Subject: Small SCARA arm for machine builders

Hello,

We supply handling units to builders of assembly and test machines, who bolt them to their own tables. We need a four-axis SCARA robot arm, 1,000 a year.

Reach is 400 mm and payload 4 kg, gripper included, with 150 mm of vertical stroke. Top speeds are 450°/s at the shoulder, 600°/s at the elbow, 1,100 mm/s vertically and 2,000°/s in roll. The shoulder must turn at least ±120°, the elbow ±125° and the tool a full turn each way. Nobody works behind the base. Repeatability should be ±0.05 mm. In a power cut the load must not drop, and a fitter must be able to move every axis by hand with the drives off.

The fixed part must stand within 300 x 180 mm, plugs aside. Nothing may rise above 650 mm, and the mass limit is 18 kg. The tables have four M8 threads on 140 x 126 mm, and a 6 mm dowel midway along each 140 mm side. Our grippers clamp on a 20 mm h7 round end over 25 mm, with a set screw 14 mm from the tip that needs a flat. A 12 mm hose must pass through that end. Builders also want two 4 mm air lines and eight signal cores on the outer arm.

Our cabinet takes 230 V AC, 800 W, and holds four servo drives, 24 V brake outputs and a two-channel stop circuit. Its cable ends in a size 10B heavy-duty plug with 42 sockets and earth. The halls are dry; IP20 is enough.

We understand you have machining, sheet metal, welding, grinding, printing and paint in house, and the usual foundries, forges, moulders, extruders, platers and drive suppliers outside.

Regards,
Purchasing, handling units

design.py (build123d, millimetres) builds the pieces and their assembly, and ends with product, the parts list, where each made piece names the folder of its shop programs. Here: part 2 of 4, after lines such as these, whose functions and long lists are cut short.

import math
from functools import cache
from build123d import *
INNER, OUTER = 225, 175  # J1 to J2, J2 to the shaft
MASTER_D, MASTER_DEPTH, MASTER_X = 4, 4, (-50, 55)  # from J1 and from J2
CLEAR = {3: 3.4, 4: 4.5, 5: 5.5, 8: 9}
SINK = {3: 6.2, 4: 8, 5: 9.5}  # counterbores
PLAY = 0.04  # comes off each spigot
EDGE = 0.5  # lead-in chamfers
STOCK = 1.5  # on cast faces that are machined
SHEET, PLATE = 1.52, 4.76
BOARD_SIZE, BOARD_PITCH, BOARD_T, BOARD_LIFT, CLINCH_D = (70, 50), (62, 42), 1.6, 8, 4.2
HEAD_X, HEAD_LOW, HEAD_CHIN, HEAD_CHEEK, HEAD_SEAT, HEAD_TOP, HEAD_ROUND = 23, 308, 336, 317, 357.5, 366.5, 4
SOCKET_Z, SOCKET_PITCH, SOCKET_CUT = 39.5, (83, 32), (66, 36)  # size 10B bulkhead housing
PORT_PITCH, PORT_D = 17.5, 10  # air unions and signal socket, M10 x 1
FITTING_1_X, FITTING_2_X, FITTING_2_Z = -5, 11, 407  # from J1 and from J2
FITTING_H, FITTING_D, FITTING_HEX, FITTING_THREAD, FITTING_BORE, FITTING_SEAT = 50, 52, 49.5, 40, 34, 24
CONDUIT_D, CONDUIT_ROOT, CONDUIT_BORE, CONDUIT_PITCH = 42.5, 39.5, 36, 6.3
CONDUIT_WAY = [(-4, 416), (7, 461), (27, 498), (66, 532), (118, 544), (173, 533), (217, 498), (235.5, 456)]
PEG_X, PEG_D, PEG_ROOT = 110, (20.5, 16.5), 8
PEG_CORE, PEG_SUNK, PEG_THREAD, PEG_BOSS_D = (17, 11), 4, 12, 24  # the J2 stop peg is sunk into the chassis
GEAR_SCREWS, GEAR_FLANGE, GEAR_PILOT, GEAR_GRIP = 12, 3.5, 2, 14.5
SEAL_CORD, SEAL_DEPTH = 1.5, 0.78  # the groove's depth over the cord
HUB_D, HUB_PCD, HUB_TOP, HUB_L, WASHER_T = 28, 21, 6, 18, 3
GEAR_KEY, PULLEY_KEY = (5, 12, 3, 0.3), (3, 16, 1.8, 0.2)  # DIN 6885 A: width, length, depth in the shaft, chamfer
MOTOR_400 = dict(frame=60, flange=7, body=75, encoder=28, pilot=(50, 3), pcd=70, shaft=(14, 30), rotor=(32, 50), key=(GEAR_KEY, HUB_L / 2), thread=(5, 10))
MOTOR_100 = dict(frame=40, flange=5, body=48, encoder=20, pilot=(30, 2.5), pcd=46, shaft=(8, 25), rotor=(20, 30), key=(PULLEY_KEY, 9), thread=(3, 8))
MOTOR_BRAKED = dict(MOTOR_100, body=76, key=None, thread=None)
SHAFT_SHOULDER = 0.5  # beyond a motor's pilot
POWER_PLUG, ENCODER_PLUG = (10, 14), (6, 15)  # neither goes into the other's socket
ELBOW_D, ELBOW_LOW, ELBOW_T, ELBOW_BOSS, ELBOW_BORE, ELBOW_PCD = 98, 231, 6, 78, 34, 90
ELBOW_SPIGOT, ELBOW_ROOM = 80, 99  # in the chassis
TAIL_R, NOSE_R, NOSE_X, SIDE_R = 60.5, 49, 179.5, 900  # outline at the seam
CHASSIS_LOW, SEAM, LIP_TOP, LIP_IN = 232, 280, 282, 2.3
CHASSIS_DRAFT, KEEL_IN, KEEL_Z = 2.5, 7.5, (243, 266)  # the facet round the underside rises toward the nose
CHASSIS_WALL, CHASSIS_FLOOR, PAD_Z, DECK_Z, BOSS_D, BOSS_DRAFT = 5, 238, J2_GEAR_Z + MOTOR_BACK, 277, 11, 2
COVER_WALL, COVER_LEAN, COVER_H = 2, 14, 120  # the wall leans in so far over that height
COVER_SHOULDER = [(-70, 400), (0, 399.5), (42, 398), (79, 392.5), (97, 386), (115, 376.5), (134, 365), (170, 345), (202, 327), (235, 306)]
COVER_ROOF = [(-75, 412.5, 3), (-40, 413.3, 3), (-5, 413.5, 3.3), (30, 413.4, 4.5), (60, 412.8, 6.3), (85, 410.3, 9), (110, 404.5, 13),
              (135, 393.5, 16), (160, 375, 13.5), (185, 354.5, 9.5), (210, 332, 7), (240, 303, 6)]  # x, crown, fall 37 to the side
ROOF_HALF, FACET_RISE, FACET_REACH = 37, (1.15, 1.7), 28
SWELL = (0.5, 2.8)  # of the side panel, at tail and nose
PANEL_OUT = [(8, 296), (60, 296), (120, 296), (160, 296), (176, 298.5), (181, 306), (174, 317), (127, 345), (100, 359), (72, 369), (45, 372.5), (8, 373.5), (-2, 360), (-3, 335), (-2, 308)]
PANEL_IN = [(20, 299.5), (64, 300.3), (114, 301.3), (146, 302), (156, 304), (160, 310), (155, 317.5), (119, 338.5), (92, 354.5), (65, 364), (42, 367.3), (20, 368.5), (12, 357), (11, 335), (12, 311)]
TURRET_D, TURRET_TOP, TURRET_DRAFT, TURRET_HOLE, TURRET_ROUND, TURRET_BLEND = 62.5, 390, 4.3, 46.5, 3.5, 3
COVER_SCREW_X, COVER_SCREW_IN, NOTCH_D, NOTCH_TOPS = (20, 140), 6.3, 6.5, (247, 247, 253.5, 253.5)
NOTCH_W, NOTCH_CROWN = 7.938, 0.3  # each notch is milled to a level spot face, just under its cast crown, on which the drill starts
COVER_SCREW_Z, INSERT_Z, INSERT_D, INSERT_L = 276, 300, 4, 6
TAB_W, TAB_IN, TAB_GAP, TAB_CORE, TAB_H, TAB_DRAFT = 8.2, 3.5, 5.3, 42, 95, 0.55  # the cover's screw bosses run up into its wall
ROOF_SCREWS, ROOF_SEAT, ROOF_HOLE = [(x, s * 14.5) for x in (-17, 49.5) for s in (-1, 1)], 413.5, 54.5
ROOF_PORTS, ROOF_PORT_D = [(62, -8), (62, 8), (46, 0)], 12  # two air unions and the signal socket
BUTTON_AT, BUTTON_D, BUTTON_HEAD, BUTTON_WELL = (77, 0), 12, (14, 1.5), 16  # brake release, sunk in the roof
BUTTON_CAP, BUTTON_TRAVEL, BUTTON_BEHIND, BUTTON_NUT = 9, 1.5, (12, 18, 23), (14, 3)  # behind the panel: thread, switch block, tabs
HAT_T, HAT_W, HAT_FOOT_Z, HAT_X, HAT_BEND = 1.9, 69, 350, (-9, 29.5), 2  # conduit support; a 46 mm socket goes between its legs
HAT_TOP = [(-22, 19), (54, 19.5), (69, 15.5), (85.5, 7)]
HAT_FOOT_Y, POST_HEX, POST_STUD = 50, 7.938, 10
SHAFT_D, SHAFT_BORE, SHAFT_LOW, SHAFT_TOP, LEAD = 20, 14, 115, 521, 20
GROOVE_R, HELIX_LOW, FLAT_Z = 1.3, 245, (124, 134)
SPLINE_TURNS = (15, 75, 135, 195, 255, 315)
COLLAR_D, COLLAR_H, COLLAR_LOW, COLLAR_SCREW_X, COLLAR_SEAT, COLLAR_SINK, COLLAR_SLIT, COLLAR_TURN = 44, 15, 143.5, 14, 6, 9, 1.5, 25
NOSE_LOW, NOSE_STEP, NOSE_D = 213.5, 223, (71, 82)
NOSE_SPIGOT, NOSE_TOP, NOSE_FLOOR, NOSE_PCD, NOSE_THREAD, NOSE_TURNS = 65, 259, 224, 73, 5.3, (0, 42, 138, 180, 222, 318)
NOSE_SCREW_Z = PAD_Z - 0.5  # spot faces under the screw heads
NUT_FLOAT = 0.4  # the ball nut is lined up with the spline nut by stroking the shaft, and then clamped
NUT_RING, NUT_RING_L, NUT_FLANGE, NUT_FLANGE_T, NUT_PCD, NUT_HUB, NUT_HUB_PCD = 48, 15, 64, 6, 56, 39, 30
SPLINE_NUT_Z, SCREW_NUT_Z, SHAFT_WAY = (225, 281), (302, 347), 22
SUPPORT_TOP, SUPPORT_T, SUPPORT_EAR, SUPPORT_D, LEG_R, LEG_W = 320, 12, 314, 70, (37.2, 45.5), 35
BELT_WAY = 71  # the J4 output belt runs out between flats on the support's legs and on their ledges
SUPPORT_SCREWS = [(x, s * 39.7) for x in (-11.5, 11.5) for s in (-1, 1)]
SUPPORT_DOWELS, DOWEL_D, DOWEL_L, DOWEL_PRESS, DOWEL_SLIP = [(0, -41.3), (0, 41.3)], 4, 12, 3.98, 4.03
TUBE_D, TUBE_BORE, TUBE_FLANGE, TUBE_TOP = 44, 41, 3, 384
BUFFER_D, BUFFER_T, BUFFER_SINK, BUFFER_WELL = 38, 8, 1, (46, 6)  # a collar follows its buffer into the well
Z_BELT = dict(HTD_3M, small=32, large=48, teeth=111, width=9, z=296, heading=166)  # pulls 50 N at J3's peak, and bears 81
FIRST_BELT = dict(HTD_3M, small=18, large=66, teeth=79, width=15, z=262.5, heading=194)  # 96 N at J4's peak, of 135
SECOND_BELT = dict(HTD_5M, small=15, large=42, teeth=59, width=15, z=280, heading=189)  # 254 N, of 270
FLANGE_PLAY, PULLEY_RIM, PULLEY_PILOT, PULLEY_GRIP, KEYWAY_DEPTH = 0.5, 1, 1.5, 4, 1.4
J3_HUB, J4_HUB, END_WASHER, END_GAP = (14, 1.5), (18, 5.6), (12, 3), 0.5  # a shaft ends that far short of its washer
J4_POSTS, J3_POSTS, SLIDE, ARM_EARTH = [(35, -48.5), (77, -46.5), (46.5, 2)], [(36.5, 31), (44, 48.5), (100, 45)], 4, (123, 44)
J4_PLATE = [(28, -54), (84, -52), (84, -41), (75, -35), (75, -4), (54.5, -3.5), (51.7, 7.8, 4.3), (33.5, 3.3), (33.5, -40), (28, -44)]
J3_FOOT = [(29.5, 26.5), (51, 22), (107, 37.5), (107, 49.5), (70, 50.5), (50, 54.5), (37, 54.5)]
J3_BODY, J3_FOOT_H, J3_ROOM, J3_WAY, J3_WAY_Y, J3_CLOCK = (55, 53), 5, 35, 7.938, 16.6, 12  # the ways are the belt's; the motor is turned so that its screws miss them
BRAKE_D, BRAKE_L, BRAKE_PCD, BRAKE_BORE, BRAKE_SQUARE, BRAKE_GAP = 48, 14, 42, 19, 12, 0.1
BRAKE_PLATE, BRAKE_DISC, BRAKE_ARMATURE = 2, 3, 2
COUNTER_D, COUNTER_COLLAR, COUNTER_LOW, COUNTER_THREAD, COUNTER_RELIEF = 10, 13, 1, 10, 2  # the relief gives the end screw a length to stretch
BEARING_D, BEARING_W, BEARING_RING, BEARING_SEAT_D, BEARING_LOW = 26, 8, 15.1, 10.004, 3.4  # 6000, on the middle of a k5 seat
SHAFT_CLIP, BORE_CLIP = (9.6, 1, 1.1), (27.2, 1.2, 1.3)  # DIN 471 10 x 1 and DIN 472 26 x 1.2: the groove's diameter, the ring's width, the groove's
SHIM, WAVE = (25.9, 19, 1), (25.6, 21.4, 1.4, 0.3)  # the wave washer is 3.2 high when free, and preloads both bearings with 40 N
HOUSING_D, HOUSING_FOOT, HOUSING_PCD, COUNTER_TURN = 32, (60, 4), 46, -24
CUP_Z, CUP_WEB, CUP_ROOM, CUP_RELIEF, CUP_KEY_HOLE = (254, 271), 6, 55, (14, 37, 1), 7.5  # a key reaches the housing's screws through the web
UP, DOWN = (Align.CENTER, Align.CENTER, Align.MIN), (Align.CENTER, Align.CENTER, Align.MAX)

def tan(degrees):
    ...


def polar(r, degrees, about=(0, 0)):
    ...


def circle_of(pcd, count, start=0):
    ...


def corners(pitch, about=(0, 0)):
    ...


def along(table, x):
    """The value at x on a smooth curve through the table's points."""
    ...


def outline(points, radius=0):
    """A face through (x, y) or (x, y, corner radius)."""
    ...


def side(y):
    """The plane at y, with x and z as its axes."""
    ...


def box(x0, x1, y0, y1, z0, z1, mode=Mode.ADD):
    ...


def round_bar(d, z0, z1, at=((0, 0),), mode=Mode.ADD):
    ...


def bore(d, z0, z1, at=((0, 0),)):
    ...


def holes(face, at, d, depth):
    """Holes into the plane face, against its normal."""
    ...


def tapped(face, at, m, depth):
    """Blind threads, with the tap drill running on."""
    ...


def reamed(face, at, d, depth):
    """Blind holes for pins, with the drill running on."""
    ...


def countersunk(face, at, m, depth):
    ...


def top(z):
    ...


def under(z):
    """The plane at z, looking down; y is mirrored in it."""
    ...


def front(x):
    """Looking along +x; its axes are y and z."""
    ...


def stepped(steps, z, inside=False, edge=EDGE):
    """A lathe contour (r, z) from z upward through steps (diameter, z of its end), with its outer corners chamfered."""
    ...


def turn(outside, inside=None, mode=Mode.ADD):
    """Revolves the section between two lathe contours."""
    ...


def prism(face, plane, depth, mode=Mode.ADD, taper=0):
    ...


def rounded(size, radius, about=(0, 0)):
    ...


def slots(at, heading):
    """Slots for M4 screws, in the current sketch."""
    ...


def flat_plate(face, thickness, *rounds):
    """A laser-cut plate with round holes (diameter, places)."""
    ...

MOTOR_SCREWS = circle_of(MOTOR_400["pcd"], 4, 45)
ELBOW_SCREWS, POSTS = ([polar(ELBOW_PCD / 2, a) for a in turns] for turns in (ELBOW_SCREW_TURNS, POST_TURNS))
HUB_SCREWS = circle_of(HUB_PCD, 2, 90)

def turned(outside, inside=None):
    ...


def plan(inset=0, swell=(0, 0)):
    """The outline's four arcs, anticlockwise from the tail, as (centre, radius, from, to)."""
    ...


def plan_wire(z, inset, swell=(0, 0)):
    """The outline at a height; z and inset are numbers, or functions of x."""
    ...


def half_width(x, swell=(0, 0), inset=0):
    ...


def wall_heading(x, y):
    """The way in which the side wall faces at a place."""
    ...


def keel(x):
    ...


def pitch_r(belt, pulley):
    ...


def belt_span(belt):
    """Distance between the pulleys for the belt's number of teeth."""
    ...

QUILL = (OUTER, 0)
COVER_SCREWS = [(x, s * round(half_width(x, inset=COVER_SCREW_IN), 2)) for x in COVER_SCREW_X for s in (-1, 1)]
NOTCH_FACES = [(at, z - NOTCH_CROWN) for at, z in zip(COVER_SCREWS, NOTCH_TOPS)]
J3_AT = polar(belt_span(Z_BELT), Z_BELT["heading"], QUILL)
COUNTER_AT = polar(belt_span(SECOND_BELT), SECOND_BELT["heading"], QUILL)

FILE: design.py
J4_AT = polar(belt_span(FIRST_BELT), FIRST_BELT["heading"], COUNTER_AT)
HOUSING_SCREWS = circle_of(HOUSING_PCD, 3, COUNTER_TURN)
HOUSING_PADS = [(COUNTER_AT[0] + x, COUNTER_AT[1] + y) for x, y in HOUSING_SCREWS]
NOSE_SCREWS = [polar(NOSE_PCD / 2, a) for a in NOSE_TURNS]
DECK_POSTS = J4_POSTS + J3_POSTS + [ARM_EARTH]
POST_FACES = [(x + s * SLIDE, y) for x, y in DECK_POSTS for s in (-1, 0, 1)]  # drawn out right across each post's web, so that the plates can slide
POST_FACE_D, PAD_FACE_D, SPOT_D = 14.287, HOUSING_FOOT[0] + SLIDE, 11
CAST_TOP, CAST_LOW = LIP_TOP + STOCK, CHASSIS_LOW - STOCK
CHASSIS_SEATS = [((0, 0), ELBOW_SPIGOT, ELBOW_LOW + ELBOW_T, PAD_Z + 2), (QUILL, NOSE_SPIGOT, CHASSIS_LOW, PAD_Z + 2), ((PEG_X, 0), PEG_CORE[0], CHASSIS_LOW, CHASSIS_LOW + PEG_SUNK)]


def at_quill(points):
    return [(x + OUTER, y) for x, y in points]


@cache
def chassis_outside():
    """The chassis as cast, seen from below."""
    def lean(x):
        return (SEAM - keel(x)) * tan(CHASSIS_DRAFT)

    def foot(x):
        return KEEL_IN + STOCK * (KEEL_IN - lean(x)) / (keel(x) - CHASSIS_LOW)

    with BuildPart() as tub:
        add(Solid.make_loft([plan_wire(CAST_LOW, foot), plan_wire(keel, lean), plan_wire(CAST_TOP, (SEAM - CAST_TOP) * tan(CHASSIS_DRAFT))], True))
        with Locations((0, 0, CAST_LOW)):
            Cone(ELBOW_D / 2 - STOCK, ELBOW_D / 2 - STOCK - 0.5, ELBOW_LOW + ELBOW_T - STOCK - CAST_LOW, align=UP, mode=Mode.SUBTRACT)
        for (x, y), z in zip(COVER_SCREWS, NOTCH_TOPS):  # notches for the cover's screws
            r, h = NOTCH_W / 2, z - CAST_LOW + 1
            arch = outline([(-r - 0.2, 0), (r + 0.2, 0), (r - 0.6, h, r - 1), (0.6 - r, h, r - 1)])
            prism(arch, Plane(Pos(x, y, CAST_LOW - 1) * Rot(0, 0, wall_heading(x, y) + 90) * Rot(90 + CHASSIS_DRAFT, 0, 0)), 10, Mode.SUBTRACT)
    return tub.part


@cache
def chassis_room():
    """The inside of the chassis as cast, with its pads, posts and ledges left standing."""
    def post(at, d, z, to_wall=False):
        reach = 16 * to_wall
        with BuildSketch(mode=Mode.PRIVATE) as foot:
            with Locations((at[0], at[1] + math.copysign(reach / 2, at[1]))):
                SlotCenterToCenter(reach, d, rotation=90) if to_wall else Circle(d / 2)
        return Solid.extrude_taper(top(z) * foot.face(), (0, 0, CHASSIS_FLOOR - 1 - z), -BOSS_DRAFT)

    pad = PAD_Z + STOCK
    with BuildPart() as room:
        add(Solid.make_loft([plan_wire(CHASSIS_FLOOR, KEEL_IN + CHASSIS_WALL - 1), plan_wire(lambda x: keel(x) + 3, lambda x: CHASSIS_WALL + (SEAM - keel(x)) * tan(CHASSIS_DRAFT)),
                             plan_wire(CAST_TOP, CHASSIS_WALL)], True))
        fillet(room.faces().sort_by(Axis.Z)[0].edges(), 4)
        with Locations((0, 0, CHASSIS_FLOOR - 1)):  # pads round the J2 motor and the nose
            Cone(TAIL_R + 2, ELBOW_D / 2 + 2, pad - CHASSIS_FLOOR + 1, align=UP, mode=Mode.SUBTRACT)
        with Locations((*QUILL, CHASSIS_FLOOR - 1)):
            Cone(NOSE_R + 2, NOSE_D[1] / 2 + 1, pad - CHASSIS_FLOOR + 1, align=UP, mode=Mode.SUBTRACT)
        add([post(at, BOSS_D + 1, pad) for at in HOUSING_PADS] + [post((PEG_X, 0), PEG_BOSS_D, pad)], mode=Mode.SUBTRACT)
        add([post(at, BOSS_D, DECK_Z + STOCK, abs(at[1]) > 40) for at in DECK_POSTS], mode=Mode.SUBTRACT)
        add([post(at, BOSS_D, CAST_TOP + 0.5, True) for at in COVER_SCREWS], mode=Mode.SUBTRACT)
        for s in (-1, 1):  # ledges for the screw nut's support
            def ledge(z):
                grow = (LIP_TOP - z) * tan(BOSS_DRAFT)
                w, r, y = LEG_W / 2 + grow, LEG_R[0] - grow, BELT_WAY / 2 - grow
                x = math.sqrt(r * r - y * y)
                ends = [(OUTER + u, s * v, z) for u, v in ((x, y), (w, y), (w, 60), (-w, 60), (-w, y), (-x, y))]
                return Wire([*Wire.make_polygon(ends, close=False).edges(), Edge.make_three_point_arc(ends[-1], (OUTER, s * r, z), ends[0])])
            add(Solid.make_loft([ledge(CHASSIS_FLOOR - 1), ledge(CAST_TOP + 0.5)], True), mode=Mode.SUBTRACT)
        for at, d, z in (((0, 0), ELBOW_SPIGOT, ELBOW_LOW + ELBOW_T - STOCK), (QUILL, NOSE_SPIGOT, CAST_LOW)):  # cored holes
            with Locations((*at, z)):
                Cone(d / 2 - STOCK - 1, d / 2 - STOCK, pad + 1 - z, align=UP)
    return room.part


def make_chassis():
    with BuildPart() as chassis:
        add(chassis_outside())
        add(chassis_room(), mode=Mode.SUBTRACT)
        # underside: face, the seats of the elbow flange, the nose and the stop peg, notches for the cover's screws
        box(-80, 250, -80, 80, CAST_LOW - 1, CHASSIS_LOW, Mode.SUBTRACT)
        bore(ELBOW_ROOM, CHASSIS_LOW, ELBOW_LOW + ELBOW_T)
        for at, d, z0, z1 in CHASSIS_SEATS:
            bore(d, z0, z1, [at])
            with Locations((*at, z0)):
                Cone(d / 2 + EDGE, d / 2, EDGE, align=UP, mode=Mode.SUBTRACT)
        reamed(under(CHASSIS_LOW), [(MASTER_X[1], 0)], MASTER_D, MASTER_DEPTH)
        for at, z in NOTCH_FACES:
            bore(NOTCH_W, CHASSIS_LOW, z, [at])
            bore(NOTCH_D, z, COVER_SCREW_Z, [at])
        bore(CLEAR[3], COVER_SCREW_Z, CAST_TOP, COVER_SCREWS)
        # rim, with a lip inside the cover
        box(-80, 250, -80, 80, LIP_TOP, CAST_TOP + 1, Mode.SUBTRACT)
        extrude(Face(plan_wire(SEAM, -3), [plan_wire(SEAM, LIP_IN)]), 5, dir=(0, 0, 1), mode=Mode.SUBTRACT)
        # screws of the elbow flange and the nose
        bore(SPOT_D, PAD_Z, PAD_Z + 10, ELBOW_SCREWS + POSTS)
        bore(CLEAR[4], CHASSIS_LOW, PAD_Z, ELBOW_SCREWS + POSTS)
        bore(NOTCH_D, NOSE_SCREW_Z, PAD_Z + 10, at_quill(NOSE_SCREWS))
        bore(CLEAR[3], CHASSIS_LOW, PAD_Z, at_quill(NOSE_SCREWS))
        # seats of the countershaft housing, the motor plates and the nut support
        bore(PAD_FACE_D, PAD_Z, PAD_Z + 3, [COUNTER_AT])
        countersunk(top(PAD_Z), [(PEG_X, 0)], 8, PAD_Z - CHASSIS_LOW)
        bore(4, CHASSIS_LOW, PAD_Z, HOUSING_PADS)
        bore(POST_FACE_D, DECK_Z, SEAM + 4, POST_FACES)
        tapped(top(DECK_Z), DECK_POSTS, 4, 9.5)
        tapped(top(LIP_TOP), at_quill(SUPPORT_SCREWS), 4, 9.5)
        reamed(top(LIP_TOP), at_quill(SUPPORT_DOWELS), DOWEL_PRESS, DOWEL_L / 2 + 1)
    return chassis.part


def lean(z):
    """How far the cover's wall stands in from the seam."""
    return (z - SEAM) * tan(1.2) + COVER_LEAN * ((z - SEAM) / COVER_H) ** 2


def cover_wall(wall=0, swell=(0, 0)):
    return Solid.make_loft([plan_wire(z, lean(z) + wall * (1 + ((z - SEAM) / 450) ** 2), swell) for z in (SEAM, 315, 350, 385, 420)])


def ruled(rings):
    """A solid through smooth rings of points, joined point to point; the first and the last ring are flat."""
    curves = [Edge.make_spline([Vector(p) for p in points], periodic=True, parameters=list(range(len(points) + 1))) for points in rings]
    sides = [Face.make_surface_from_curves(a, b) for a, b in zip(curves, curves[1:])]
    return Solid(Shell([Face(Wire([curves[0]])), *sides, Face(Wire([curves[-1]]))]))


def cover_facet(wall):
    """All that lies under the facet between wall and roof."""
    rings = [[], [], [], []]
    for (centre, r, a, b), count in zip(plan(), (11, 13, 9, 13)):
        for k in range(count):
            angle = a + (b - a) * k / count
            z = SEAM
            for _ in range(4):
                z = along(COVER_SHOULDER, polar(r - lean(z), angle, centre)[0])
            rise = FACET_RISE[0] + (FACET_RISE[1] - FACET_RISE[0]) * max(math.cos(math.radians(angle)), 0) ** 2
            low, high = (polar(r - lean(z) - wall * 1.35 - step, angle, centre) for step in (-FACET_REACH, FACET_REACH))
            for points, p in zip(rings, ((*low, SEAM - 40), (*low, z - FACET_REACH * rise), (*high, z + FACET_REACH * rise), (*high, 450))):
                points.append(p)
    return ruled(rings)


def cover_roof(wall):
    """All that lies under the crowned roof."""
    sections, crown = [], [row[:2] for row in COVER_ROOF]
    for x, z, fall in COVER_ROOF:
        slope = (along(crown, x + 1) - along(crown, x - 1)) / 2
        z -= wall * math.hypot(1, slope)
        drop = (fall + wall * (math.hypot(1, slope, 2 * fall / ROOF_HALF) - math.hypot(1, slope))) * 4
        ends = [(x, -2 * ROOF_HALF, z - drop), (x, -2 * ROOF_HALF, 200), (x, 2 * ROOF_HALF, 200), (x, 2 * ROOF_HALF, z - drop)]
        sections.append(Wire([*Wire.make_polygon(ends, close=False).edges(), Edge.make_bezier(ends[3], (x, 0, z + drop), ends[0])]))
    return Solid.make_loft(sections)


def cover_panel():
    """The raised panel on the near side."""
    rings = [[], [], [], []]
    for (x0, z0), (x1, z1) in zip(PANEL_OUT, PANEL_IN):
        a, b = Vector(x0, lean(z0) - half_width(x0), z0), Vector(x1, lean(z1) - half_width(x1, SWELL), z1)
        a, b = a + (a - b) * 0.3, b + (b - a) * 0.3
        a, b = a + Vector(0, 0.25, 0), b - Vector(0, 0.25, 0)
        for points, p in zip(rings, ((a.X, -38, a.Z), a, b, (b.X, -75, b.Z))):
            points.append(p)
    return ruled(rings) & cover_wall(0, SWELL)


def turret(wall):
    """Rises from the roof round the shaft."""
    r, high, low = TURRET_D / 2 - wall, TURRET_TOP - wall, SEAM + 20
    section = [(0, low), (r + (TURRET_TOP - low) * tan(TURRET_DRAFT), low), (r, high, TURRET_ROUND - wall), (0, high)]
    return Pos(*QUILL) * Solid.revolve(Plane.YZ * outline(section), 360, Axis.Z)


def cover_boss():
    """Joined to the wall on +y, in the line of draw. Under its insert it is two ribs, which stand on the chassis."""
    w, hole, ribs = TAB_W / 2, INSERT_D / 2, INSERT_Z - LIP_TOP
    with BuildPart() as boss:
        prism(outline([(-w, -TAB_IN, 1), (w, -TAB_IN, 1), (w, COVER_SCREW_IN), (-w, COVER_SCREW_IN)]), top(0), TAB_H, taper=-TAB_DRAFT)
        prism(rounded((TAB_GAP, 30), 0), top(0), ribs, Mode.SUBTRACT, TAB_DRAFT)
        turn([(hole, ribs), (hole, ribs + INSERT_L), (hole - (TAB_CORE - INSERT_L) * tan(TAB_DRAFT), ribs + TAB_CORE)], mode=Mode.SUBTRACT)
    return boss.part


@cache
def cover_body(wall=0):
    """The cover's outside, or with wall the room in it."""
    with BuildPart() as body:
        add(cover_roof(wall))
        add(turret(wall))
        if not wall:
            fillet(body.edges(Select.NEW), TURRET_BLEND)
        add(cover_wall(wall), mode=Mode.INTERSECT)
        add(cover_facet(wall) + turret(wall - 1), mode=Mode.INTERSECT)
        if wall:  # bosses for the roof screws and the rim screws
            with Locations(*[(x, y, FITTING_2_Z) for x, y in ROOF_SCREWS]):
                Cone(3.3, 3.6, 8, align=UP, mode=Mode.SUBTRACT)
            add([Pos(*at, LIP_TOP) * Rot(0, 0, 180 * (at[1] < 0)) * cover_boss() for at in COVER_SCREWS], mode=Mode.SUBTRACT)
        else:
            panel = cover_panel()
            add([panel, panel.mirror(Plane.XZ)])
            with Locations(*[(x, y, ROOF_SEAT) for x, y in ROOF_SCREWS]):
                Cone(3.8, 3.4, 3, align=DOWN)
    return body.part


def cover_holes():
    """The openings in the cover's roof."""
    with BuildPart() as pins:
        for at, d, z0, z1 in (([(FITTING_2_X, 0)], ROOF_HOLE, FITTING_2_Z - 3, 418), (ROOF_PORTS, ROOF_PORT_D, FITTING_2_Z - 3, 418),
                              ([BUTTON_AT], BUTTON_WELL, FITTING_2_Z - 3, 418), (ROOF_SCREWS, CLEAR[3], FITTING_2_Z - 1, 418),
                              ([QUILL], TURRET_HOLE, TURRET_TOP - COVER_WALL - 1, TURRET_TOP + 1)):
            with Locations(*[(x, y, z0) for x, y in at]):
                Cone(d / 2 - 0.1, d / 2 - 0.1 + (z1 - z0) * tan(3), z1 - z0, align=UP)
    return pins.part


def make_cover():
    with BuildPart() as cover:
        add(cover_body())
        add(cover_body(COVER_WALL), mode=Mode.SUBTRACT)
        add(cover_holes(), mode=Mode.SUBTRACT)
    return cover.part


# ================================================================ conduit
def conduit_path():
    """The conduit's middle line; x from J1, heights from the floor."""
    points = [(FITTING_1_X, HEAD_TOP + FITTING_SEAT), *CONDUIT_WAY, (INNER + FITTING_2_X, FITTING_2_Z + FITTING_SEAT)]
    return Edge.make_spline([Vector(x, 0, z) for x, z in points], [Vector(0, 0, 1), Vector(0, 0, -1)])


def make_conduit():
    path = conduit_path()
    ribs = round(path.length / CONDUIT_PITCH)

    def hoop(t, d):
        return Wire.make_circle(d / 2, Plane(path.position_at(t), (0, 1, 0), path.tangent_at(t)))

    shape = ((0, CONDUIT_ROOT), (0.1, CONDUIT_ROOT), (0.2, CONDUIT_D), (0.8, CONDUIT_D), (0.9, CONDUIT_ROOT))
    hoops = [hoop((k + t) / ribs, d) for k in range(ribs) for t, d in shape[k > 0:]] + [hoop(1, CONDUIT_ROOT)]
    with BuildPart() as conduit:
        add(Solid.make_loft(hoops, True))
        add(Solid.make_loft([hoop(k / 24, CONDUIT_BORE) for k in range(25)]), mode=Mode.SUBTRACT)
    return conduit.part


def make_fitting_base():
    """The fixed half of a swivelling conduit fitting; origin on the face that seats."""
    with BuildPart() as fitting:
        with BuildSketch():
            RegularPolygon(FITTING_HEX / 2, 6, major_radius=False)
            Circle(FITTING_HEX / 2 + 2, mode=Mode.INTERSECT)
        extrude(amount=13)
        turn(stepped([(FITTING_THREAD, 0), (46, 15.5), (39, 18.5), (43, 21.5)], -11, edge=0))
        bore(FITTING_BORE, -11, FITTING_SEAT)
    return fitting.part


def make_fitting_swivel():
    with BuildPart() as swivel:
        turn(stepped([(FITTING_D, FITTING_H)], 15.6, edge=0.8), stepped([(39.1, 18.45), (43.1, 21.55), (FITTING_BORE, FITTING_SEAT), (CONDUIT_D + 1.5, FITTING_H)], 15.6, True, 0))
        with BuildSketch(top(FITTING_H - 17)):  # windows of the clip that locks the conduit
            Circle(FITTING_D / 2 + 1)
            Circle(FITTING_D / 2 - 1.5, mode=Mode.SUBTRACT)
            Rectangle(26, 2 * FITTING_D, rotation=45, mode=Mode.SUBTRACT)
        extrude(amount=10, mode=Mode.SUBTRACT)
    return swivel.part


def hexagon(across):
    return outline(circle_of(across / math.cos(math.pi / 6), 6))


HAT_H = FITTING_2_Z - HAT_FOOT_Z
HAT_FOOT = [(HAT_X[0], HAT_W / 2), (HAT_X[1], HAT_W / 2), (HAT_X[1], HAT_FOOT_Y - 6, 3), (HAT_X[1] - 24, HAT_FOOT_Y, 3), (HAT_X[0], HAT_FOOT_Y, 3)]
HAT_FLAT_Y = HAT_W / 2 - HAT_T - HAT_BEND  # where the bends begin


def hat_top():
    """The flat top of the conduit support; the two legs leave it at y = +-HAT_FLAT_Y."""
    half = [(*HAT_TOP[0], 4), (HAT_X[0], HAT_FLAT_Y), (HAT_X[1], HAT_FLAT_Y), *HAT_TOP[1:3], (*HAT_TOP[3], 4)]
    return [(p[0], -p[1], *p[2:]) for p in half] + half[::-1]


def make_conduit_support():
    """A hat of sheet steel; origin on J2, at its feet."""
    w, t, r = HAT_W / 2, HAT_T, HAT_BEND
    leg = [(HAT_FLAT_Y - 1, HAT_H - t), (w - t, HAT_H - t, r), (w - t, 0, r + t), (HAT_FOOT_Y, 0), (HAT_FOOT_Y, t), (w, t, r), (w, HAT_H, r + t), (HAT_FLAT_Y - 1, HAT_H)]
    with BuildPart() as hat:
        prism(outline(leg), front(HAT_X[0]), HAT_X[1] - HAT_X[0])
        prism(outline([(HAT_X[0], 0), (HAT_X[1], 0), *HAT_FOOT[2:]]), top(0), HAT_H, Mode.INTERSECT)
        mirror(about=Plane.XZ)
        prism(outline(hat_top()), top(HAT_H - t), t)
        bore(FITTING_THREAD + 0.4, 0, HAT_H, [(FITTING_2_X, 0)])
        bore(PORT_D + 0.3, 0, HAT_H, ROOF_PORTS)
        bore(BUTTON_D + 0.2, 0, HAT_H, [BUTTON_AT])
        bore(CLINCH_D, 0, HAT_H, ROOF_SCREWS)
        bore(CLEAR[4], 0, t, POSTS)
    return hat.part


POST_H = HAT_FOOT_Z - PAD_Z
POST_RELIEF = 1.5
POST_STUD_OUT = [(1.5, -POST_STUD), (2, 0.5 - POST_STUD), (2, -POST_RELIEF), (1.5, -POST_RELIEF), (1.5, 0)]


def make_support_post():
    with BuildPart() as post:
        prism(hexagon(POST_HEX), top(0), POST_H)
        turn(POST_STUD_OUT)
        tapped(top(POST_H), [(0, 0)], 4, 8)
    return post.part


# ================================================================ ball screw spline and its seats
NOSE_OUT = stepped([(NOSE_D[0], NOSE_STEP - NOSE_LOW), (NOSE_D[1], CHASSIS_LOW - NOSE_LOW), (NOSE_SPIGOT - PLAY, NOSE_TOP - NOSE_LOW)], 0, edge=0.8)
NOSE_IN = stepped([BUFFER_WELL, (BUFFER_D, BUFFER_WELL[1] + BUFFER_SINK), (SHAFT_WAY, NOSE_FLOOR - NOSE_LOW), (NUT_RING, NOSE_TOP - NOSE_LOW)], 0, True)
NUT_SCREWS, NUT_HUB_SCREWS = circle_of(NUT_PCD, 6, 30), circle_of(NUT_HUB_PCD, 4, 45)


def make_nose_housing():
    with BuildPart() as nose:
        turn(NOSE_OUT, NOSE_IN)
        tapped(top(NOSE_TOP - NOSE_LOW), NUT_SCREWS, 4, 11.5)
        tapped(top(CHASSIS_LOW - NOSE_LOW), NOSE_SCREWS, 3, NOSE_THREAD)
    return nose.part


SUPPORT_H, SUPPORT_BORE = SUPPORT_TOP - LIP_TOP, NUT_RING + NUT_FLOAT


def support_plan():
    with BuildSketch() as ears:
        Circle(LEG_R[1])
        Rectangle(LEG_W, 2 * LEG_R[1] + 2, mode=Mode.INTERSECT)
        Circle(SUPPORT_D / 2)
        fillet([v for v in ears.vertices() if abs(v.Y) > 1 and math.hypot(v.X, v.Y) < LEG_R[0]], 10)
    return ears.face()


def make_nut_support():
    """A bridge over the spline pulley; origin on the shaft, at its feet."""
    with BuildPart() as support:
        prism(support_plan(), top(0), SUPPORT_EAR - LIP_TOP)
        bore(2 * LEG_R[0], 0, SUPPORT_H - SUPPORT_T)
        box(-LEG_W, LEG_W, -BELT_WAY / 2, BELT_WAY / 2, 0, SUPPORT_H - SUPPORT_T, Mode.SUBTRACT)
        turn(stepped([(SUPPORT_D, SUPPORT_H)], SUPPORT_H - SUPPORT_T, edge=0))
        turn([(SUPPORT_BORE / 2, 0), (SUPPORT_BORE / 2, SUPPORT_H - EDGE), (SUPPORT_BORE / 2 + EDGE, SUPPORT_H)], mode=Mode.SUBTRACT)
        bore(4, 0, SUPPORT_H, NUT_SCREWS)
        bore(CLEAR[4], 0, SUPPORT_H, SUPPORT_SCREWS)
        reamed(under(0), SUPPORT_DOWELS, DOWEL_SLIP, DOWEL_L / 2 + 1)
    return support.part


TUBE_LOW = SUPPORT_TOP + NUT_FLANGE_T
TUBE_H = TUBE_TOP - TUBE_LOW
TUBE_OUT = stepped([(NUT_FLANGE - 1, TUBE_FLANGE), (TUBE_D, TUBE_H)], 0, edge=0.3)
TUBE_IN = stepped([(TUBE_BORE, TUBE_H - 6), (SHAFT_WAY, TUBE_H - BUFFER_SINK), (BUFFER_D, TUBE_H)], 0, True, 0.3)


def make_stop_tube():
    with BuildPart() as tube:
        turn(TUBE_OUT, TUBE_IN)
        bore(CLEAR[4], 0, TUBE_FLANGE, NUT_SCREWS)
    return tube.part


def tube(outside, inside, length):
    with BuildPart() as piece:
        round_bar(outside, 0, length)
        bore(inside, 0, length)
    return piece.part


def make_stroke_buffer():
    return tube(BUFFER_D, SHAFT_WAY, BUFFER_T)


COLLAR_OUT, COLLAR_IN = stepped([(COLLAR_D, COLLAR_H)], 0), stepped([(SHAFT_D, COLLAR_H)], 0, True)


def make_stop_collar():
    seat = side(-COLLAR_SEAT)
    with BuildPart() as collar:
        turn(COLLAR_OUT, COLLAR_IN)
        box(0, COLLAR_D, -COLLAR_SLIT / 2, COLLAR_SLIT / 2, 0, COLLAR_H, Mode.SUBTRACT)
        holes(seat.offset(COLLAR_D), [(COLLAR_SCREW_X, COLLAR_H / 2)], COLLAR_SINK, COLLAR_D)
        holes(seat, [(COLLAR_SCREW_X, COLLAR_H / 2)], CLEAR[5], COLLAR_SEAT)
        holes(seat, [(COLLAR_SCREW_X, COLLAR_H / 2)], 5, COLLAR_D)
    return collar.part


def make_shaft():
    """Hollow ball screw spline; origin on its tool end, 20 h7 with a flat."""
    length, r = SHAFT_TOP - SHAFT_LOW, SHAFT_D / 2 + 0.2
    helix = Wire([Edge.make_helix(LEAD, LEAD, r)])
    lap = Solid.sweep(Face(Wire.make_circle(GROOVE_R, Plane(helix @ 0, z_dir=helix % 0))), helix, is_frenet=True)
    with BuildPart() as shaft:
        turn(stepped([(SHAFT_D, length)], 0), stepped([(SHAFT_BORE, length)], 0, True, 0))
        bore(2 * GROOVE_R, 0, length, [polar(r + 0.3, a) for a in SPLINE_TURNS])
        box(SHAFT_D / 2 - 1, SHAFT_D, -10, 10, FLAT_Z[0] - SHAFT_LOW, FLAT_Z[1] - SHAFT_LOW, Mode.SUBTRACT)
        for z in range(HELIX_LOW, SHAFT_TOP - LEAD, LEAD):
            add(Pos(0, 0, z - SHAFT_LOW) * Rot(0, 0, 100) * lap, mode=Mode.SUBTRACT)
    return shaft.part


def make_nut_ring():
    """The flanged outer ring of a nut's support bearing; origin on the face that seats."""
    with BuildPart() as race:
        turn(stepped([(NUT_RING, 0), (NUT_FLANGE, NUT_FLANGE_T)], -NUT_RING_L, edge=0.3),
             stepped([(NUT_HUB + 0.06, -11.02), (NUT_HUB + 4.06, 2.02), (NUT_HUB + 0.06, NUT_FLANGE_T)], -NUT_RING_L, True, 0))
        bore(CLEAR[4], 0, NUT_FLANGE_T, NUT_SCREWS)
    return race.part


def nut_body(ends, seat, face, splined):
    """A turning nut, with the bearing's balls as one band; origin as for its ring."""
    low, high = ends[0] - seat, ends[1] - seat
    with BuildPart() as nut:
        turn(stepped([(NUT_HUB, -11), (NUT_HUB + 4, 2), (NUT_HUB, high)], low, edge=0.3), stepped([(SHAFT_D + 0.06, high)], low, True, 0))
        if splined:  # the rows of balls in the straight grooves
            round_bar(2 * GROOVE_R - 0.06, low + 5, high - 5, [polar(SHAFT_D / 2 + 0.5, a) for a in SPLINE_TURNS])
        holes(top(high) if face > 0 else under(low), NUT_HUB_SCREWS, 3, 8)
    return nut.part


def make_spline_nut():
    return nut_body(SPLINE_NUT_Z, NOSE_TOP, 1, True)


def make_screw_nut():
    return nut_body(SCREW_NUT_Z, SUPPORT_TOP, -1, False)


# ================================================================ belt drives
def tooth(belt, room=0):
    """Seven points (along, below the land) on the three arcs of a tooth, or with room of its groove."""
    tip, root, depth = belt["tip"], belt["root"], belt["height"] + room
    lean = math.degrees(math.asin((depth - tip - root) / (tip + root)))
    half = [polar(root, a, (polar(tip + root, lean)[0], root)) for a in (270, 225 - lean / 2, 180 - lean)]
    return [(-u, h) for u, h in half] + [(0, depth)] + half[::-1]


def arcs(points):
    return [Edge.make_three_point_arc(*points[k:k + 3]) for k in range(0, len(points) - 2, 2)]


def pulley_r(belt, pulley):
    return pitch_r(belt, pulley) - belt["land"]


def toothed(belt, pulley, turn=0):
    """The section of a belt's small or large pulley; a groove lies at that angle."""
    r, step = pulley_r(belt, pulley), 360 / belt[pulley]
    groove = [(r - h, math.degrees(u / (r - h))) for u, h in tooth(belt, belt["room"])] + [(r, step / 2)]
    points = [polar(radius, turn + step * k + a) for k in range(belt[pulley]) for radius, a in groove]
    return Face(Wire(arcs(points + points[:1])))


def ring_groove(inside, outside, z0, z1):
    turn([(outside / 2, z0), (outside / 2, z1)], [(inside / 2, z0), (inside / 2, z1)], Mode.SUBTRACT)


def keyway(shaft_d, width, depth, z0, z1):
    box(0, shaft_d / 2 + depth, -width / 2, width / 2, z0, z1, Mode.SUBTRACT)


def key_seat(shaft_d, key, z):
    """The seat on +x of a key (width, length, depth) whose middle is at z."""
    with BuildSketch(front(shaft_d / 2 - key[2]), mode=Mode.PRIVATE) as seat:
        with Locations((0, z)):
            SlotOverall(key[1], key[0], rotation=90)
    extrude(seat.sketch, key[0], dir=(1, 0, 0), mode=Mode.SUBTRACT)


def belt_mesh(belt, large_turn=0):
    """With a groove of the large pulley at that angle: where the first tooth lies along the belt, and the angle of a groove of the small pulley."""
    r1, r2, span = pitch_r(belt, "small"), pitch_r(belt, "large"), belt_span(belt)
    a, heading = math.asin((r1 - r2) / span), belt["heading"] - 180
    first = (span * math.cos(a) + r2 * (math.pi / 2 - a - math.radians(large_turn - heading))) % belt["pitch"]
    return first, heading + math.degrees(math.pi / 2 - a - first / r1)

def toothed_belt(belt, large_turn=0):
    """The small pulley is on the origin, the large one along +x."""
    r1, r2, span, length = pitch_r(belt, "small"), pitch_r(belt, "large"), belt_span(belt), belt["teeth"] * belt["pitch"]
    a, first = math.asin((r1 - r2) / span), belt_mesh(belt, large_turn)[0]
    run, wrap = span * math.cos(a), r2 * (math.pi - 2 * a)

    def point(s, h):  # s along the loop, clockwise from the top of the small pulley; h outside the pitch line
        s %= length
        if s < run:
            return (r1 + h) * math.sin(a) + s * math.cos(a), (r1 + h) * math.cos(a) - s * math.sin(a)
        if s < run + wrap:
            return polar(r2 + h, math.degrees(math.pi / 2 - a - (s - run) / r2), (span, 0))
        if s < 2 * run + wrap:
            return span + (r2 + h) * math.sin(a) - (s - run - wrap) * math.cos(a), -(r2 + h) * math.cos(a) - (s - run - wrap) * math.sin(a)
        return polar(r1 + h, math.degrees(a - math.pi / 2 - (s - 2 * run - wrap) / r1))

    def tooth_at(s):  # a tooth keeps its width on a pulley
        bend = 1 / r2 if run < s < run + wrap else 1 / r1 if s > 2 * run + wrap else 0
        return [point(s + u / (1 - bend * (belt["land"] + h)), -belt["land"] - h) for u, h in tooth(belt)]

    teeth = [tooth_at(first + k * belt["pitch"]) for k in range(belt["teeth"])]
    inside = [edge for before, this in zip(teeth[-1:] + teeth, teeth) for edge in (Edge.make_line(before[-1], this[0]), *arcs(this))]
    back = [point(s, belt["back"]) for s in (0, run, run + wrap, 2 * run + wrap)]
    with BuildPart() as loop:
        with BuildLine() as edge:
            Line(back[0], back[1])
            ThreePointArc(back[1], (span + r2 + belt["back"], 0), back[2])
            Line(back[2], back[3])
            ThreePointArc(back[3], (-r1 - belt["back"], 0), back[0])
        prism(Face(edge.wire(), [Wire(inside)]), top(-belt["width"] / 2), belt["width"])
    return loop.part


J3_TURN, J4_TURN = belt_mesh(Z_BELT)[1], belt_mesh(FIRST_BELT, COUNTER_TURN)[1]


def make_z_belt():
    return toothed_belt(Z_BELT)


def make_first_belt():
    return toothed_belt(FIRST_BELT, COUNTER_TURN)


def make_second_belt():
    return toothed_belt(SECOND_BELT)


# The three large pulleys are turned from toothed pulley bar.
SPLINE_PULLEY_H, SCREW_PULLEY_H, CUP_H = SECOND_BELT["width"] + 2, Z_BELT["width"] + 4, CUP_Z[1] - CUP_Z[0]
SPLINE_PULLEY_Z, SCREW_PULLEY_Z = SECOND_BELT["z"] - SPLINE_PULLEY_H / 2, SCREW_NUT_Z[0] + PULLEY_PILOT - SCREW_PULLEY_H
SPLINE_SEAT, SCREW_SEAT, CUP_SEAT = SPLINE_NUT_Z[1] - SPLINE_PULLEY_Z, SCREW_PULLEY_H - PULLEY_PILOT, CUP_H - CUP_WEB
SPLINE_PULLEY_IN = stepped([(54, SPLINE_SEAT - PULLEY_PILOT), (NUT_HUB + PLAY, SPLINE_SEAT), (SHAFT_WAY, SPLINE_PULLEY_H)], 0, True, 0.3)
SCREW_PULLEY_IN = stepped([(SHAFT_WAY, SCREW_SEAT), (NUT_HUB + PLAY, SCREW_PULLEY_H)], 0, True, 0.3)
CUP_IN, CUP_KEY_HOLES = stepped([(CUP_ROOM, CUP_SEAT), (COUNTER_D, CUP_H)], 0, True, 0.3), circle_of(HOUSING_PCD, 3)


def make_spline_pulley():
    with BuildPart() as pulley:
        prism(toothed(SECOND_BELT, "large"), top(0), SPLINE_PULLEY_H)
        turn(SPLINE_PULLEY_IN, mode=Mode.SUBTRACT)
        bore(CLEAR[3], 0, SPLINE_PULLEY_H, NUT_HUB_SCREWS)
        bore(SINK[3], SPLINE_SEAT + PULLEY_GRIP, SPLINE_PULLEY_H, NUT_HUB_SCREWS)
    return pulley.part


def make_screw_pulley():
    with BuildPart() as pulley:
        prism(toothed(Z_BELT, "large"), top(0), SCREW_PULLEY_H)
        turn(SCREW_PULLEY_IN, mode=Mode.SUBTRACT)
        bore(CLEAR[3], 0, SCREW_PULLEY_H, NUT_HUB_SCREWS)
        bore(SINK[3], 0, SCREW_SEAT - PULLEY_GRIP, NUT_HUB_SCREWS)
    return pulley.part


def make_cup_pulley():
    """Hangs round the upper bearing, and seats on its inner ring."""
    with BuildPart() as pulley:
        prism(toothed(FIRST_BELT, "large"), top(0), CUP_H)
        turn(CUP_IN, mode=Mode.SUBTRACT)
        ring_groove(*CUP_RELIEF[:2], CUP_SEAT, CUP_SEAT + CUP_RELIEF[2])
        bore(CUP_KEY_HOLE, 0, CUP_H, CUP_KEY_HOLES)
        keyway(COUNTER_D, PULLEY_KEY[0], KEYWAY_DEPTH, 0, CUP_H)
    return pulley.part


def over_flanges(belt):
    """From the belt's middle to the outside of a flange."""
    return belt["width"] / 2 + FLANGE_PLAY + PULLEY_RIM


def flanged_pulley(belt, shaft_d, hub=None, turn=0):
    """A bought pulley; origin in the belt's middle."""
    h = over_flanges(belt)
    with BuildPart() as pulley:
        prism(toothed(belt, "small", turn), top(PULLEY_RIM - h), 2 * (h - PULLEY_RIM))
        for z in (-h, h - PULLEY_RIM):
            round_bar(2 * (pulley_r(belt, "small") + belt["flange"]), z, z + PULLEY_RIM)
        if hub:
            round_bar(hub[0], h, h + hub[1])
        bore(shaft_d, -h, 2 * h)
    return pulley.part


def keyed_pulley(belt, shaft_d, hub=None, turn=0):
    with BuildPart() as pulley:
        add(flanged_pulley(belt, shaft_d, hub, turn))
        keyway(shaft_d, PULLEY_KEY[0], KEYWAY_DEPTH, -belt["width"], belt["width"])
    return pulley.part


def make_j3_pulley():
    return keyed_pulley(Z_BELT, MOTOR_100["shaft"][0], J3_HUB)


def make_counter_pulley():
    return keyed_pulley(SECOND_BELT, COUNTER_D, turn=belt_mesh(SECOND_BELT)[1] - COUNTER_TURN)


J4_SET_Z = over_flanges(FIRST_BELT) + J4_HUB[1] / 2


def make_j4_pulley():
    with BuildPart() as pulley:
        add(flanged_pulley(FIRST_BELT, MOTOR_BRAKED["shaft"][0], J4_HUB))
        for face in (front(J4_HUB[0] / 2), side(-J4_HUB[0] / 2)):
            holes(face, [(0, J4_SET_Z)], 3, J4_HUB[0] / 2)
    return pulley.part


# The countershaft and its housing have their origin on the housing's foot.
CLIP_Z = BEARING_LOW + BEARING_W
CLIP_GROOVES = (BEARING_LOW - BORE_CLIP[2], CLIP_Z)  # the lower bearing is held both ways, and the upper one slides
BEARING_Z = (BEARING_LOW, CLIP_Z + BORE_CLIP[1] + SHIM[2] + WAVE[2])
HOUSING_H, COUNTER_TOP = BEARING_Z[1] + BEARING_W, SECOND_BELT["z"] + over_flanges(SECOND_BELT) - PAD_Z
COUNTER_KEY_Z = HOUSING_H + 0.5 + PULLEY_KEY[1] / 2
COUNTER_OUT = stepped([(BEARING_SEAT_D, CLIP_Z), (COUNTER_COLLAR, BEARING_Z[1]), (BEARING_SEAT_D, HOUSING_H), (COUNTER_D - 0.02, COUNTER_TOP - END_GAP)], COUNTER_LOW, edge=0.3)
HOUSING_OUT, HOUSING_IN = stepped([HOUSING_FOOT, (HOUSING_D, HOUSING_H)], 0, edge=0.3), stepped([(BEARING_D, HOUSING_H)], 0, True)


def make_countershaft():
    """A bearing is pressed on from each end, up to the collar."""
    with BuildPart() as shaft:
        turn(COUNTER_OUT)
        ring_groove(SHAFT_CLIP[0], COUNTER_COLLAR, BEARING_LOW - SHAFT_CLIP[2], BEARING_LOW)
        key_seat(COUNTER_D, PULLEY_KEY, COUNTER_KEY_Z)
        tapped(top(COUNTER_TOP - END_GAP), [(0, 0)], 4, COUNTER_THREAD)
        holes(top(COUNTER_TOP - END_GAP), [(0, 0)], CLEAR[4], COUNTER_RELIEF)
    return shaft.part


def make_counter_housing():
    with BuildPart() as housing:
        turn(HOUSING_OUT, HOUSING_IN)
        for z in CLIP_GROOVES:
            bore(BORE_CLIP[0], z, z + BORE_CLIP[2])
        with BuildSketch():
            with Locations(*HOUSING_SCREWS):
                SlotCenterToCenter(SLIDE, CLEAR[4], rotation=SECOND_BELT["heading"])
        extrude(amount=HOUSING_FOOT[1], mode=Mode.SUBTRACT)
    return housing.part


MOTOR_100_SCREWS = circle_of(MOTOR_100["pcd"], 2, 135)
J4_FACE = DECK_Z + PLATE
J3_FACE = Z_BELT["z"] + over_flanges(Z_BELT) + J3_HUB[1] + MOTOR_100["pilot"][1] + SHAFT_SHOULDER
J3_END, BRAKE_Z = J3_FACE - MOTOR_100["shaft"][1], Z_BELT["z"] - over_flanges(Z_BELT) - 1
J3_H, J3_SEAT, J3_ROOF = (z - DECK_Z for z in (J3_FACE, BRAKE_Z, Z_BELT["z"] + over_flanges(Z_BELT) + 0.5))
J3_HEADING = Z_BELT["heading"] - 180
J3_SCREWS, BRAKE_SCREWS = circle_of(MOTOR_100["pcd"], 2, 135 + J3_CLOCK), circle_of(BRAKE_PCD, 3)
J3_WAYS = [[polar(run, J3_HEADING, polar(J3_WAY_Y, J3_HEADING + a)) for run in (0, 40)] for a in (-90, 90)]


def about(at, points):
    return [(x - at[0], y - at[1], *radius) for x, y, *radius in points]


def make_j4_motor_plate():
    """Origin on the motor's axis."""
    with BuildPart() as plate:
        with BuildSketch():
            add(outline(about(J4_AT, J4_PLATE), 2.5))
            slots(about(J4_AT, J4_POSTS), FIRST_BELT["heading"])
        extrude(amount=PLATE)
        bore(MOTOR_BRAKED["pilot"][0] + 0.2, 0, PLATE)
        bore(4, 0, PLATE, MOTOR_100_SCREWS)
    return plate.part


def j3_body():
    with BuildSketch(mode=Mode.PRIVATE) as body:
        SlotOverall(*J3_BODY, rotation=J3_HEADING)
    return body.face()


def j3_foot():
    with BuildSketch(mode=Mode.PRIVATE) as foot:
        add([j3_body(), outline(about(J3_AT, J3_FOOT), 5)])
        offset(amount=7)
        offset(amount=-7)
    return foot.face()


def make_j3_bracket():
    """The pilots of the J3 motor and of its brake are bored in line; origin on their axis, at the foot."""
    with BuildPart() as bracket:
        with BuildSketch():
            add(j3_foot())
            slots(about(J3_AT, J3_POSTS), J3_HEADING)
        extrude(amount=J3_FOOT_H)
        prism(j3_body(), top(0), J3_H)
        turn([(BRAKE_D / 2 + EDGE, 0), (BRAKE_D / 2, EDGE), (BRAKE_D / 2, J3_SEAT), (J3_ROOM / 2, J3_SEAT), (J3_ROOM / 2, J3_ROOF),
              (MOTOR_100["pilot"][0] / 2, J3_ROOF), (MOTOR_100["pilot"][0] / 2, J3_H - EDGE), (MOTOR_100["pilot"][0] / 2 + EDGE, J3_H)], mode=Mode.SUBTRACT)
        with BuildSketch():  # the belt goes in from below, on its pulley
            for start, end in J3_WAYS:
                SlotArc(Edge.make_line(start, end), J3_WAY)
        extrude(amount=J3_ROOF, mode=Mode.SUBTRACT)
        tapped(top(J3_H), J3_SCREWS, 4, 8.5)
        tapped(under(J3_SEAT), circle_of(BRAKE_PCD, 3, -J3_HEADING), 3, 7)
    return bracket.part


# ================================================================ bought units
def motor_screws(motor):
    return MOTOR_SCREWS if motor["frame"] > 40 else [(x, -y) for x, y in MOTOR_100_SCREWS]


def plug_seat(motor, encoder):
    """The mouth of a motor's power or encoder socket, which faces +x."""
    return Pos(motor["frame"] / 2 + 4, 0, -motor["body"] + (-motor["encoder"] / 2 if encoder else 12)) * Rot(0, 90, 0)


def plug_key(size):
    """The section of a plug; one corner is cut off as the key."""
    a, b = size[0] / 2, size[1] / 2
    return outline([(-a, -b), (a, -b), (a, b - 2), (a - 2, b), (-a, b)])


def socket_on(motor, encoder):
    mouth, size = Plane(plug_seat(motor, encoder)), ENCODER_PLUG if encoder else POWER_PLUG
    prism(rounded([side + 3 for side in size], 1), mouth.offset(-6), 6)
    prism(plug_key(size), mouth.offset(-3.5), 3.5, Mode.SUBTRACT)


def stator(motor):
    """An AC servo's flange, stack and end shield; origin on the flange, shaft along +z."""
    f, (rotor_d, rotor_l), d = motor["frame"], motor["rotor"], motor["shaft"][0]
    with BuildPart() as case:
        prism(outline([polar(math.hypot(f / 2, f / 2), a) for a in (45, 135, 225, 315)], f / 8), top(-motor["body"]), motor["body"])
        with Locations(*[Pos(*polar(motor["pcd"] / 2 + 6, a), -motor["flange"]) * Rot(0, 0, a) for a in (45, 135, 225, 315)]):
            Box(21, 40, motor["body"], align=DOWN, mode=Mode.SUBTRACT)
        round_bar(motor["pilot"][0], 0, motor["pilot"][1])
        bore(CLEAR[4], -motor["flange"], 0, motor_screws(motor))
        bore(d + 2.06, -motor["body"], motor["pilot"][1])
        bore(rotor_d + 1, -(motor["body"] + rotor_l) / 2 - 0.05, (rotor_l - motor["body"]) / 2 + 0.05)
        socket_on(motor, False)
    return case.part


def rotor(motor):
    (rotor_d, rotor_l), (d, length) = motor["rotor"], motor["shaft"]
    with BuildPart() as shaft:
        turn(stepped([(d + 2, -(motor["body"] + rotor_l) / 2), (rotor_d, (rotor_l - motor["body"]) / 2), (d + 2, motor["pilot"][1] + SHAFT_SHOULDER), (d, length)], -motor["body"] - 4, edge=0.3))
        round_bar(motor["frame"] / 2, -motor["body"] - 5, -motor["body"] - 4)  # code disc
        if motor["key"]:
            key_seat(d, motor["key"][0], length - motor["key"][1])
            holes(top(length), [(0, 0)], *motor["thread"])
        else:
            box(d / 2 - 0.5, d, -d, d, motor["pilot"][1] + 1, length, Mode.SUBTRACT)  # flat for a set screw
    return shaft.part


def encoder(motor):
    with BuildPart() as cap:
        turn(stepped([(motor["frame"] - 2, -motor["body"])], -motor["body"] - motor["encoder"], edge=1.5))
        bore(motor["frame"] / 2 + 2, -motor["body"] - 6, -motor["body"])
        socket_on(motor, True)
    return cap.part


def motor_plug(size):
    with BuildPart() as plug:
        prism(plug_key(size), top(-3.5), 3.5)
        prism(rounded((size[0] + 2, 16), 1.5), top(0), 6)
    return plug.part


def circular_spline(gear):
    """A strain wave unit's fixed gear; origin on the face that seats on the shoulder ring or the elbow flange."""
    with BuildPart() as spline:
        turn(stepped([(gear["spline_d"], gear["spline_h"])], 0, edge=0.3), stepped([(gear["teeth_d"] + 0.1, gear["spline_h"])], 0, True, 0))
        bore(CLEAR[3], 0, gear["spline_h"], circle_of(gear["spline_pcd"], GEAR_SCREWS))
        seal_groove(gear["seal"][1], 0, 1, 1)
    return spline.part


def seal_groove(d, z, cord, way):
    ends = sorted((z, z + way * SEAL_DEPTH * cord))
    turn([(d / 2 + 1.3 * cord, h) for h in ends], [(d / 2 - 0.05, h) for h in ends], Mode.SUBTRACT)


def race(gear, outer):
    """A ring of the crossed roller bearing; the rollers are drawn as a ridge on the inner one."""
    low, high, r = gear["spline_h"], gear["h"] - GEAR_FLANGE, gear["spline_d"] / 2 + 0.3
    mid, gap = (low + high) / 2, 0.05 * outer
    path = [(r + gap, low + outer), (r + gap, mid - 3), (r + gap + 3, mid), (r + gap, mid + 3), (r + gap, high - (not outer) * 0.5)]
    with BuildPart() as rings:
        if outer:
            turn(stepped([(gear["od"], high)], low + 1, edge=0.3), path)
            bore(3, low, high, circle_of(gear["out_pcd"], GEAR_SCREWS, 15))
        else:
            turn(path, stepped([(gear["teeth_d"] + 1.4, high - 0.5)], low, True, 0))
            bore(3, low, low + 10, circle_of(gear["spline_pcd"], GEAR_SCREWS))
    return rings.part


def flexspline(gear):
    """Hat-shaped; its teeth aren't drawn."""
    r, low = gear["teeth_d"] / 2, gear["h"] - GEAR_FLANGE
    with BuildPart() as hat:
        turn([(r, 0.3), (r, low), (gear["od"] / 2, low), (gear["od"] / 2, gear["h"] - 0.3), (gear["od"] / 2 - 0.3, gear["h"])],
             [(r - 0.55, 0.3), (r - 0.55, low + 0.5), (gear["seal"][0] / 2 - 1.5, low + 0.5), (gear["seal"][0] / 2 - 1.5, gear["h"])])
        bore(CLEAR[3], low, gear["h"], circle_of(gear["out_pcd"], GEAR_SCREWS, 15))
        seal_groove(gear["seal"][0], gear["h"], SEAL_CORD, -1)
    return hat.part


def wave_generator(gear):
    d, end = MOTOR_400["shaft"][0], HUB_TOP - HUB_L
    with BuildPart() as cam:
        lead_in = [(HUB_D / 2 - 1.35, end), (HUB_D / 2, end + 3)]  # for the lip seal
        turn(lead_in + stepped([(HUB_D, 0.5), (gear["teeth_d"] - 1.16, HUB_TOP)], end, edge=0.3)[2:], stepped([(d, HUB_TOP)], end, True, 0.3))
        keyway(d, GEAR_KEY[0], 2.3, end, HUB_TOP)
        holes(top(HUB_TOP), HUB_SCREWS, 3, 9)
    return cam.part


# The J3 brake's parts have their origin on the face that seats.
def make_brake_plate():
    """The brake's own friction plate, hardened and ground."""
    return flat_plate(Face(Wire.make_circle(BRAKE_D / 2 - PLAY / 2)), BRAKE_PLATE, (BRAKE_BORE, [(0, 0)]), (CLEAR[3], BRAKE_SCREWS))


def make_brake_coil():
    low = BRAKE_PLATE + BRAKE_DISC + BRAKE_ARMATURE + BRAKE_GAP
    with BuildPart() as coil:
        turn(stepped([(BRAKE_D - PLAY, BRAKE_L)], low, edge=0.3))
        round_bar(5, BRAKE_PLATE, low, BRAKE_SCREWS)
        bore(BRAKE_BORE, 0, BRAKE_L)
        bore(CLEAR[3], 0, BRAKE_L, BRAKE_SCREWS)
    return coil.part


def make_brake_armature():
    with BuildPart() as armature:
        round_bar(BRAKE_D - 3, BRAKE_PLATE + BRAKE_DISC, BRAKE_PLATE + BRAKE_DISC + BRAKE_ARMATURE)
        bore(BRAKE_BORE, 0, BRAKE_L)
        bore(5.1, 0, BRAKE_L, BRAKE_SCREWS)
    return armature.part


def make_brake_disc():
    with BuildPart() as disc:
        round_bar(BRAKE_PCD - 7, BRAKE_PLATE, BRAKE_PLATE + BRAKE_DISC)
        prism(rounded((BRAKE_SQUARE + 0.06,) * 2, 1), top(0), BRAKE_L, Mode.SUBTRACT)
    return disc.part


def make_brake_hub():
    """Origin on the face that meets the pulley."""
    h = BRAKE_Z + 1 - J3_END + END_GAP
    with BuildPart() as hub:
        prism(rounded((BRAKE_SQUARE,) * 2, 1.5), top(0), h)
        chamfer(hub.edges().group_by(Axis.Z)[-1], EDGE)
        bore(MOTOR_100["shaft"][0], 0, h)
        with Locations(Rot(0, 0, 45)):
            Box(MOTOR_100["shaft"][0] / 2 + KEYWAY_DEPTH, PULLEY_KEY[0], h, align=(Align.MIN, Align.CENTER, Align.MIN), mode=Mode.SUBTRACT)
    return hub.part


def make_button_body():
    """A 12 mm panel push button; origin on the face that seats."""
    thread, block, tabs = BUTTON_BEHIND
    with BuildPart() as body:
        turn(stepped([(BUTTON_D - 2, -thread), (BUTTON_D, 0), BUTTON_HEAD], -block))
        for x in (-2.5, 2.5):
            box(x - 0.25, x + 0.25, -1.1, 1.1, -tabs, -block)
        bore(BUTTON_CAP + 0.2, -1 - BUTTON_TRAVEL, BUTTON_HEAD[1])
    return body.part


def make_button():
    return turned(stepped([(BUTTON_CAP, BUTTON_HEAD[1] + 0.3)], -1, edge=0.25))


def make_connector_housing():
    """Heavy-duty bulkhead housing, size 10B; origin on the panel, x along its length."""
    with BuildPart() as housing:
        prism(rounded((93, 43), 3), top(0), 4)
        prism(rounded((73, 42), 5), top(4), 24)
        prism(rounded((65, 35), 5), top(0), 28, Mode.SUBTRACT)
        bore(CLEAR[4], 0, 4, corners(SOCKET_PITCH))
        for x in (-22, 22):  # pivots of the levers
            with Locations(*[Pos(x, s * 21, 19) * Rot(-90 * s, 0, 0) for s in (-1, 1)]):
                Cylinder(2.5, 8, align=UP)
    return housing.part


def make_connector_lever():
    with BuildPart() as lever:
        prism(outline([(16, 14, 3), (57, 15), (57, 27), (16, 24, 3)]), side(27), 54)
        prism(rounded((140, 54), 5, (-13, 0)), top(0), 40, Mode.INTERSECT)
        prism(rounded((140, 49), 3, (-15.5, 0)), top(0), 40, Mode.SUBTRACT)
        prism(rounded((7, 32), 2, (54.5, 0)), top(24), 13)  # grip
        holes(side(-28), [(22, 19)], 5, 56)
    return lever.part


def make_connector_insert():
    """Pins in a shroud; the controller's cable is the live side, and carries the sockets."""
    with BuildPart() as insert:
        prism(rounded((65, 35), 5), top(-14), 38)
        prism(rounded((55, 31), 3), top(14), 10, Mode.SUBTRACT)
        round_bar(1.6, 14, 22, [(x * 7.5, y * 5) for x in range(-3, 4) for y in (-2.5, -1.5, -0.5, 0.5, 1.5, 2.5)])
    return insert.part


def panel_port(bore_d):
    """A bulkhead union or socket, M10 x 1; origin on the face that seats."""
    with BuildPart() as port:
        turn(stepped([(PORT_D, 0), (11.5, 2), (9, 6)], -12, edge=0.3))
        bore(bore_d, -12, 6)
    return port.part


def make_air_union():
    return panel_port(4)


def make_signal_socket():
    with BuildPart() as socket:
        add(panel_port(7))
        round_bar(7, -12, 4)
        bore(1, -2, 4, circle_of(4.4, 8))
    return socket.part


def thin_nut(d, across, height):
    with BuildPart() as nut:
        prism(hexagon(across), top(0), height)
        bore(d, 0, height)
    return nut.part
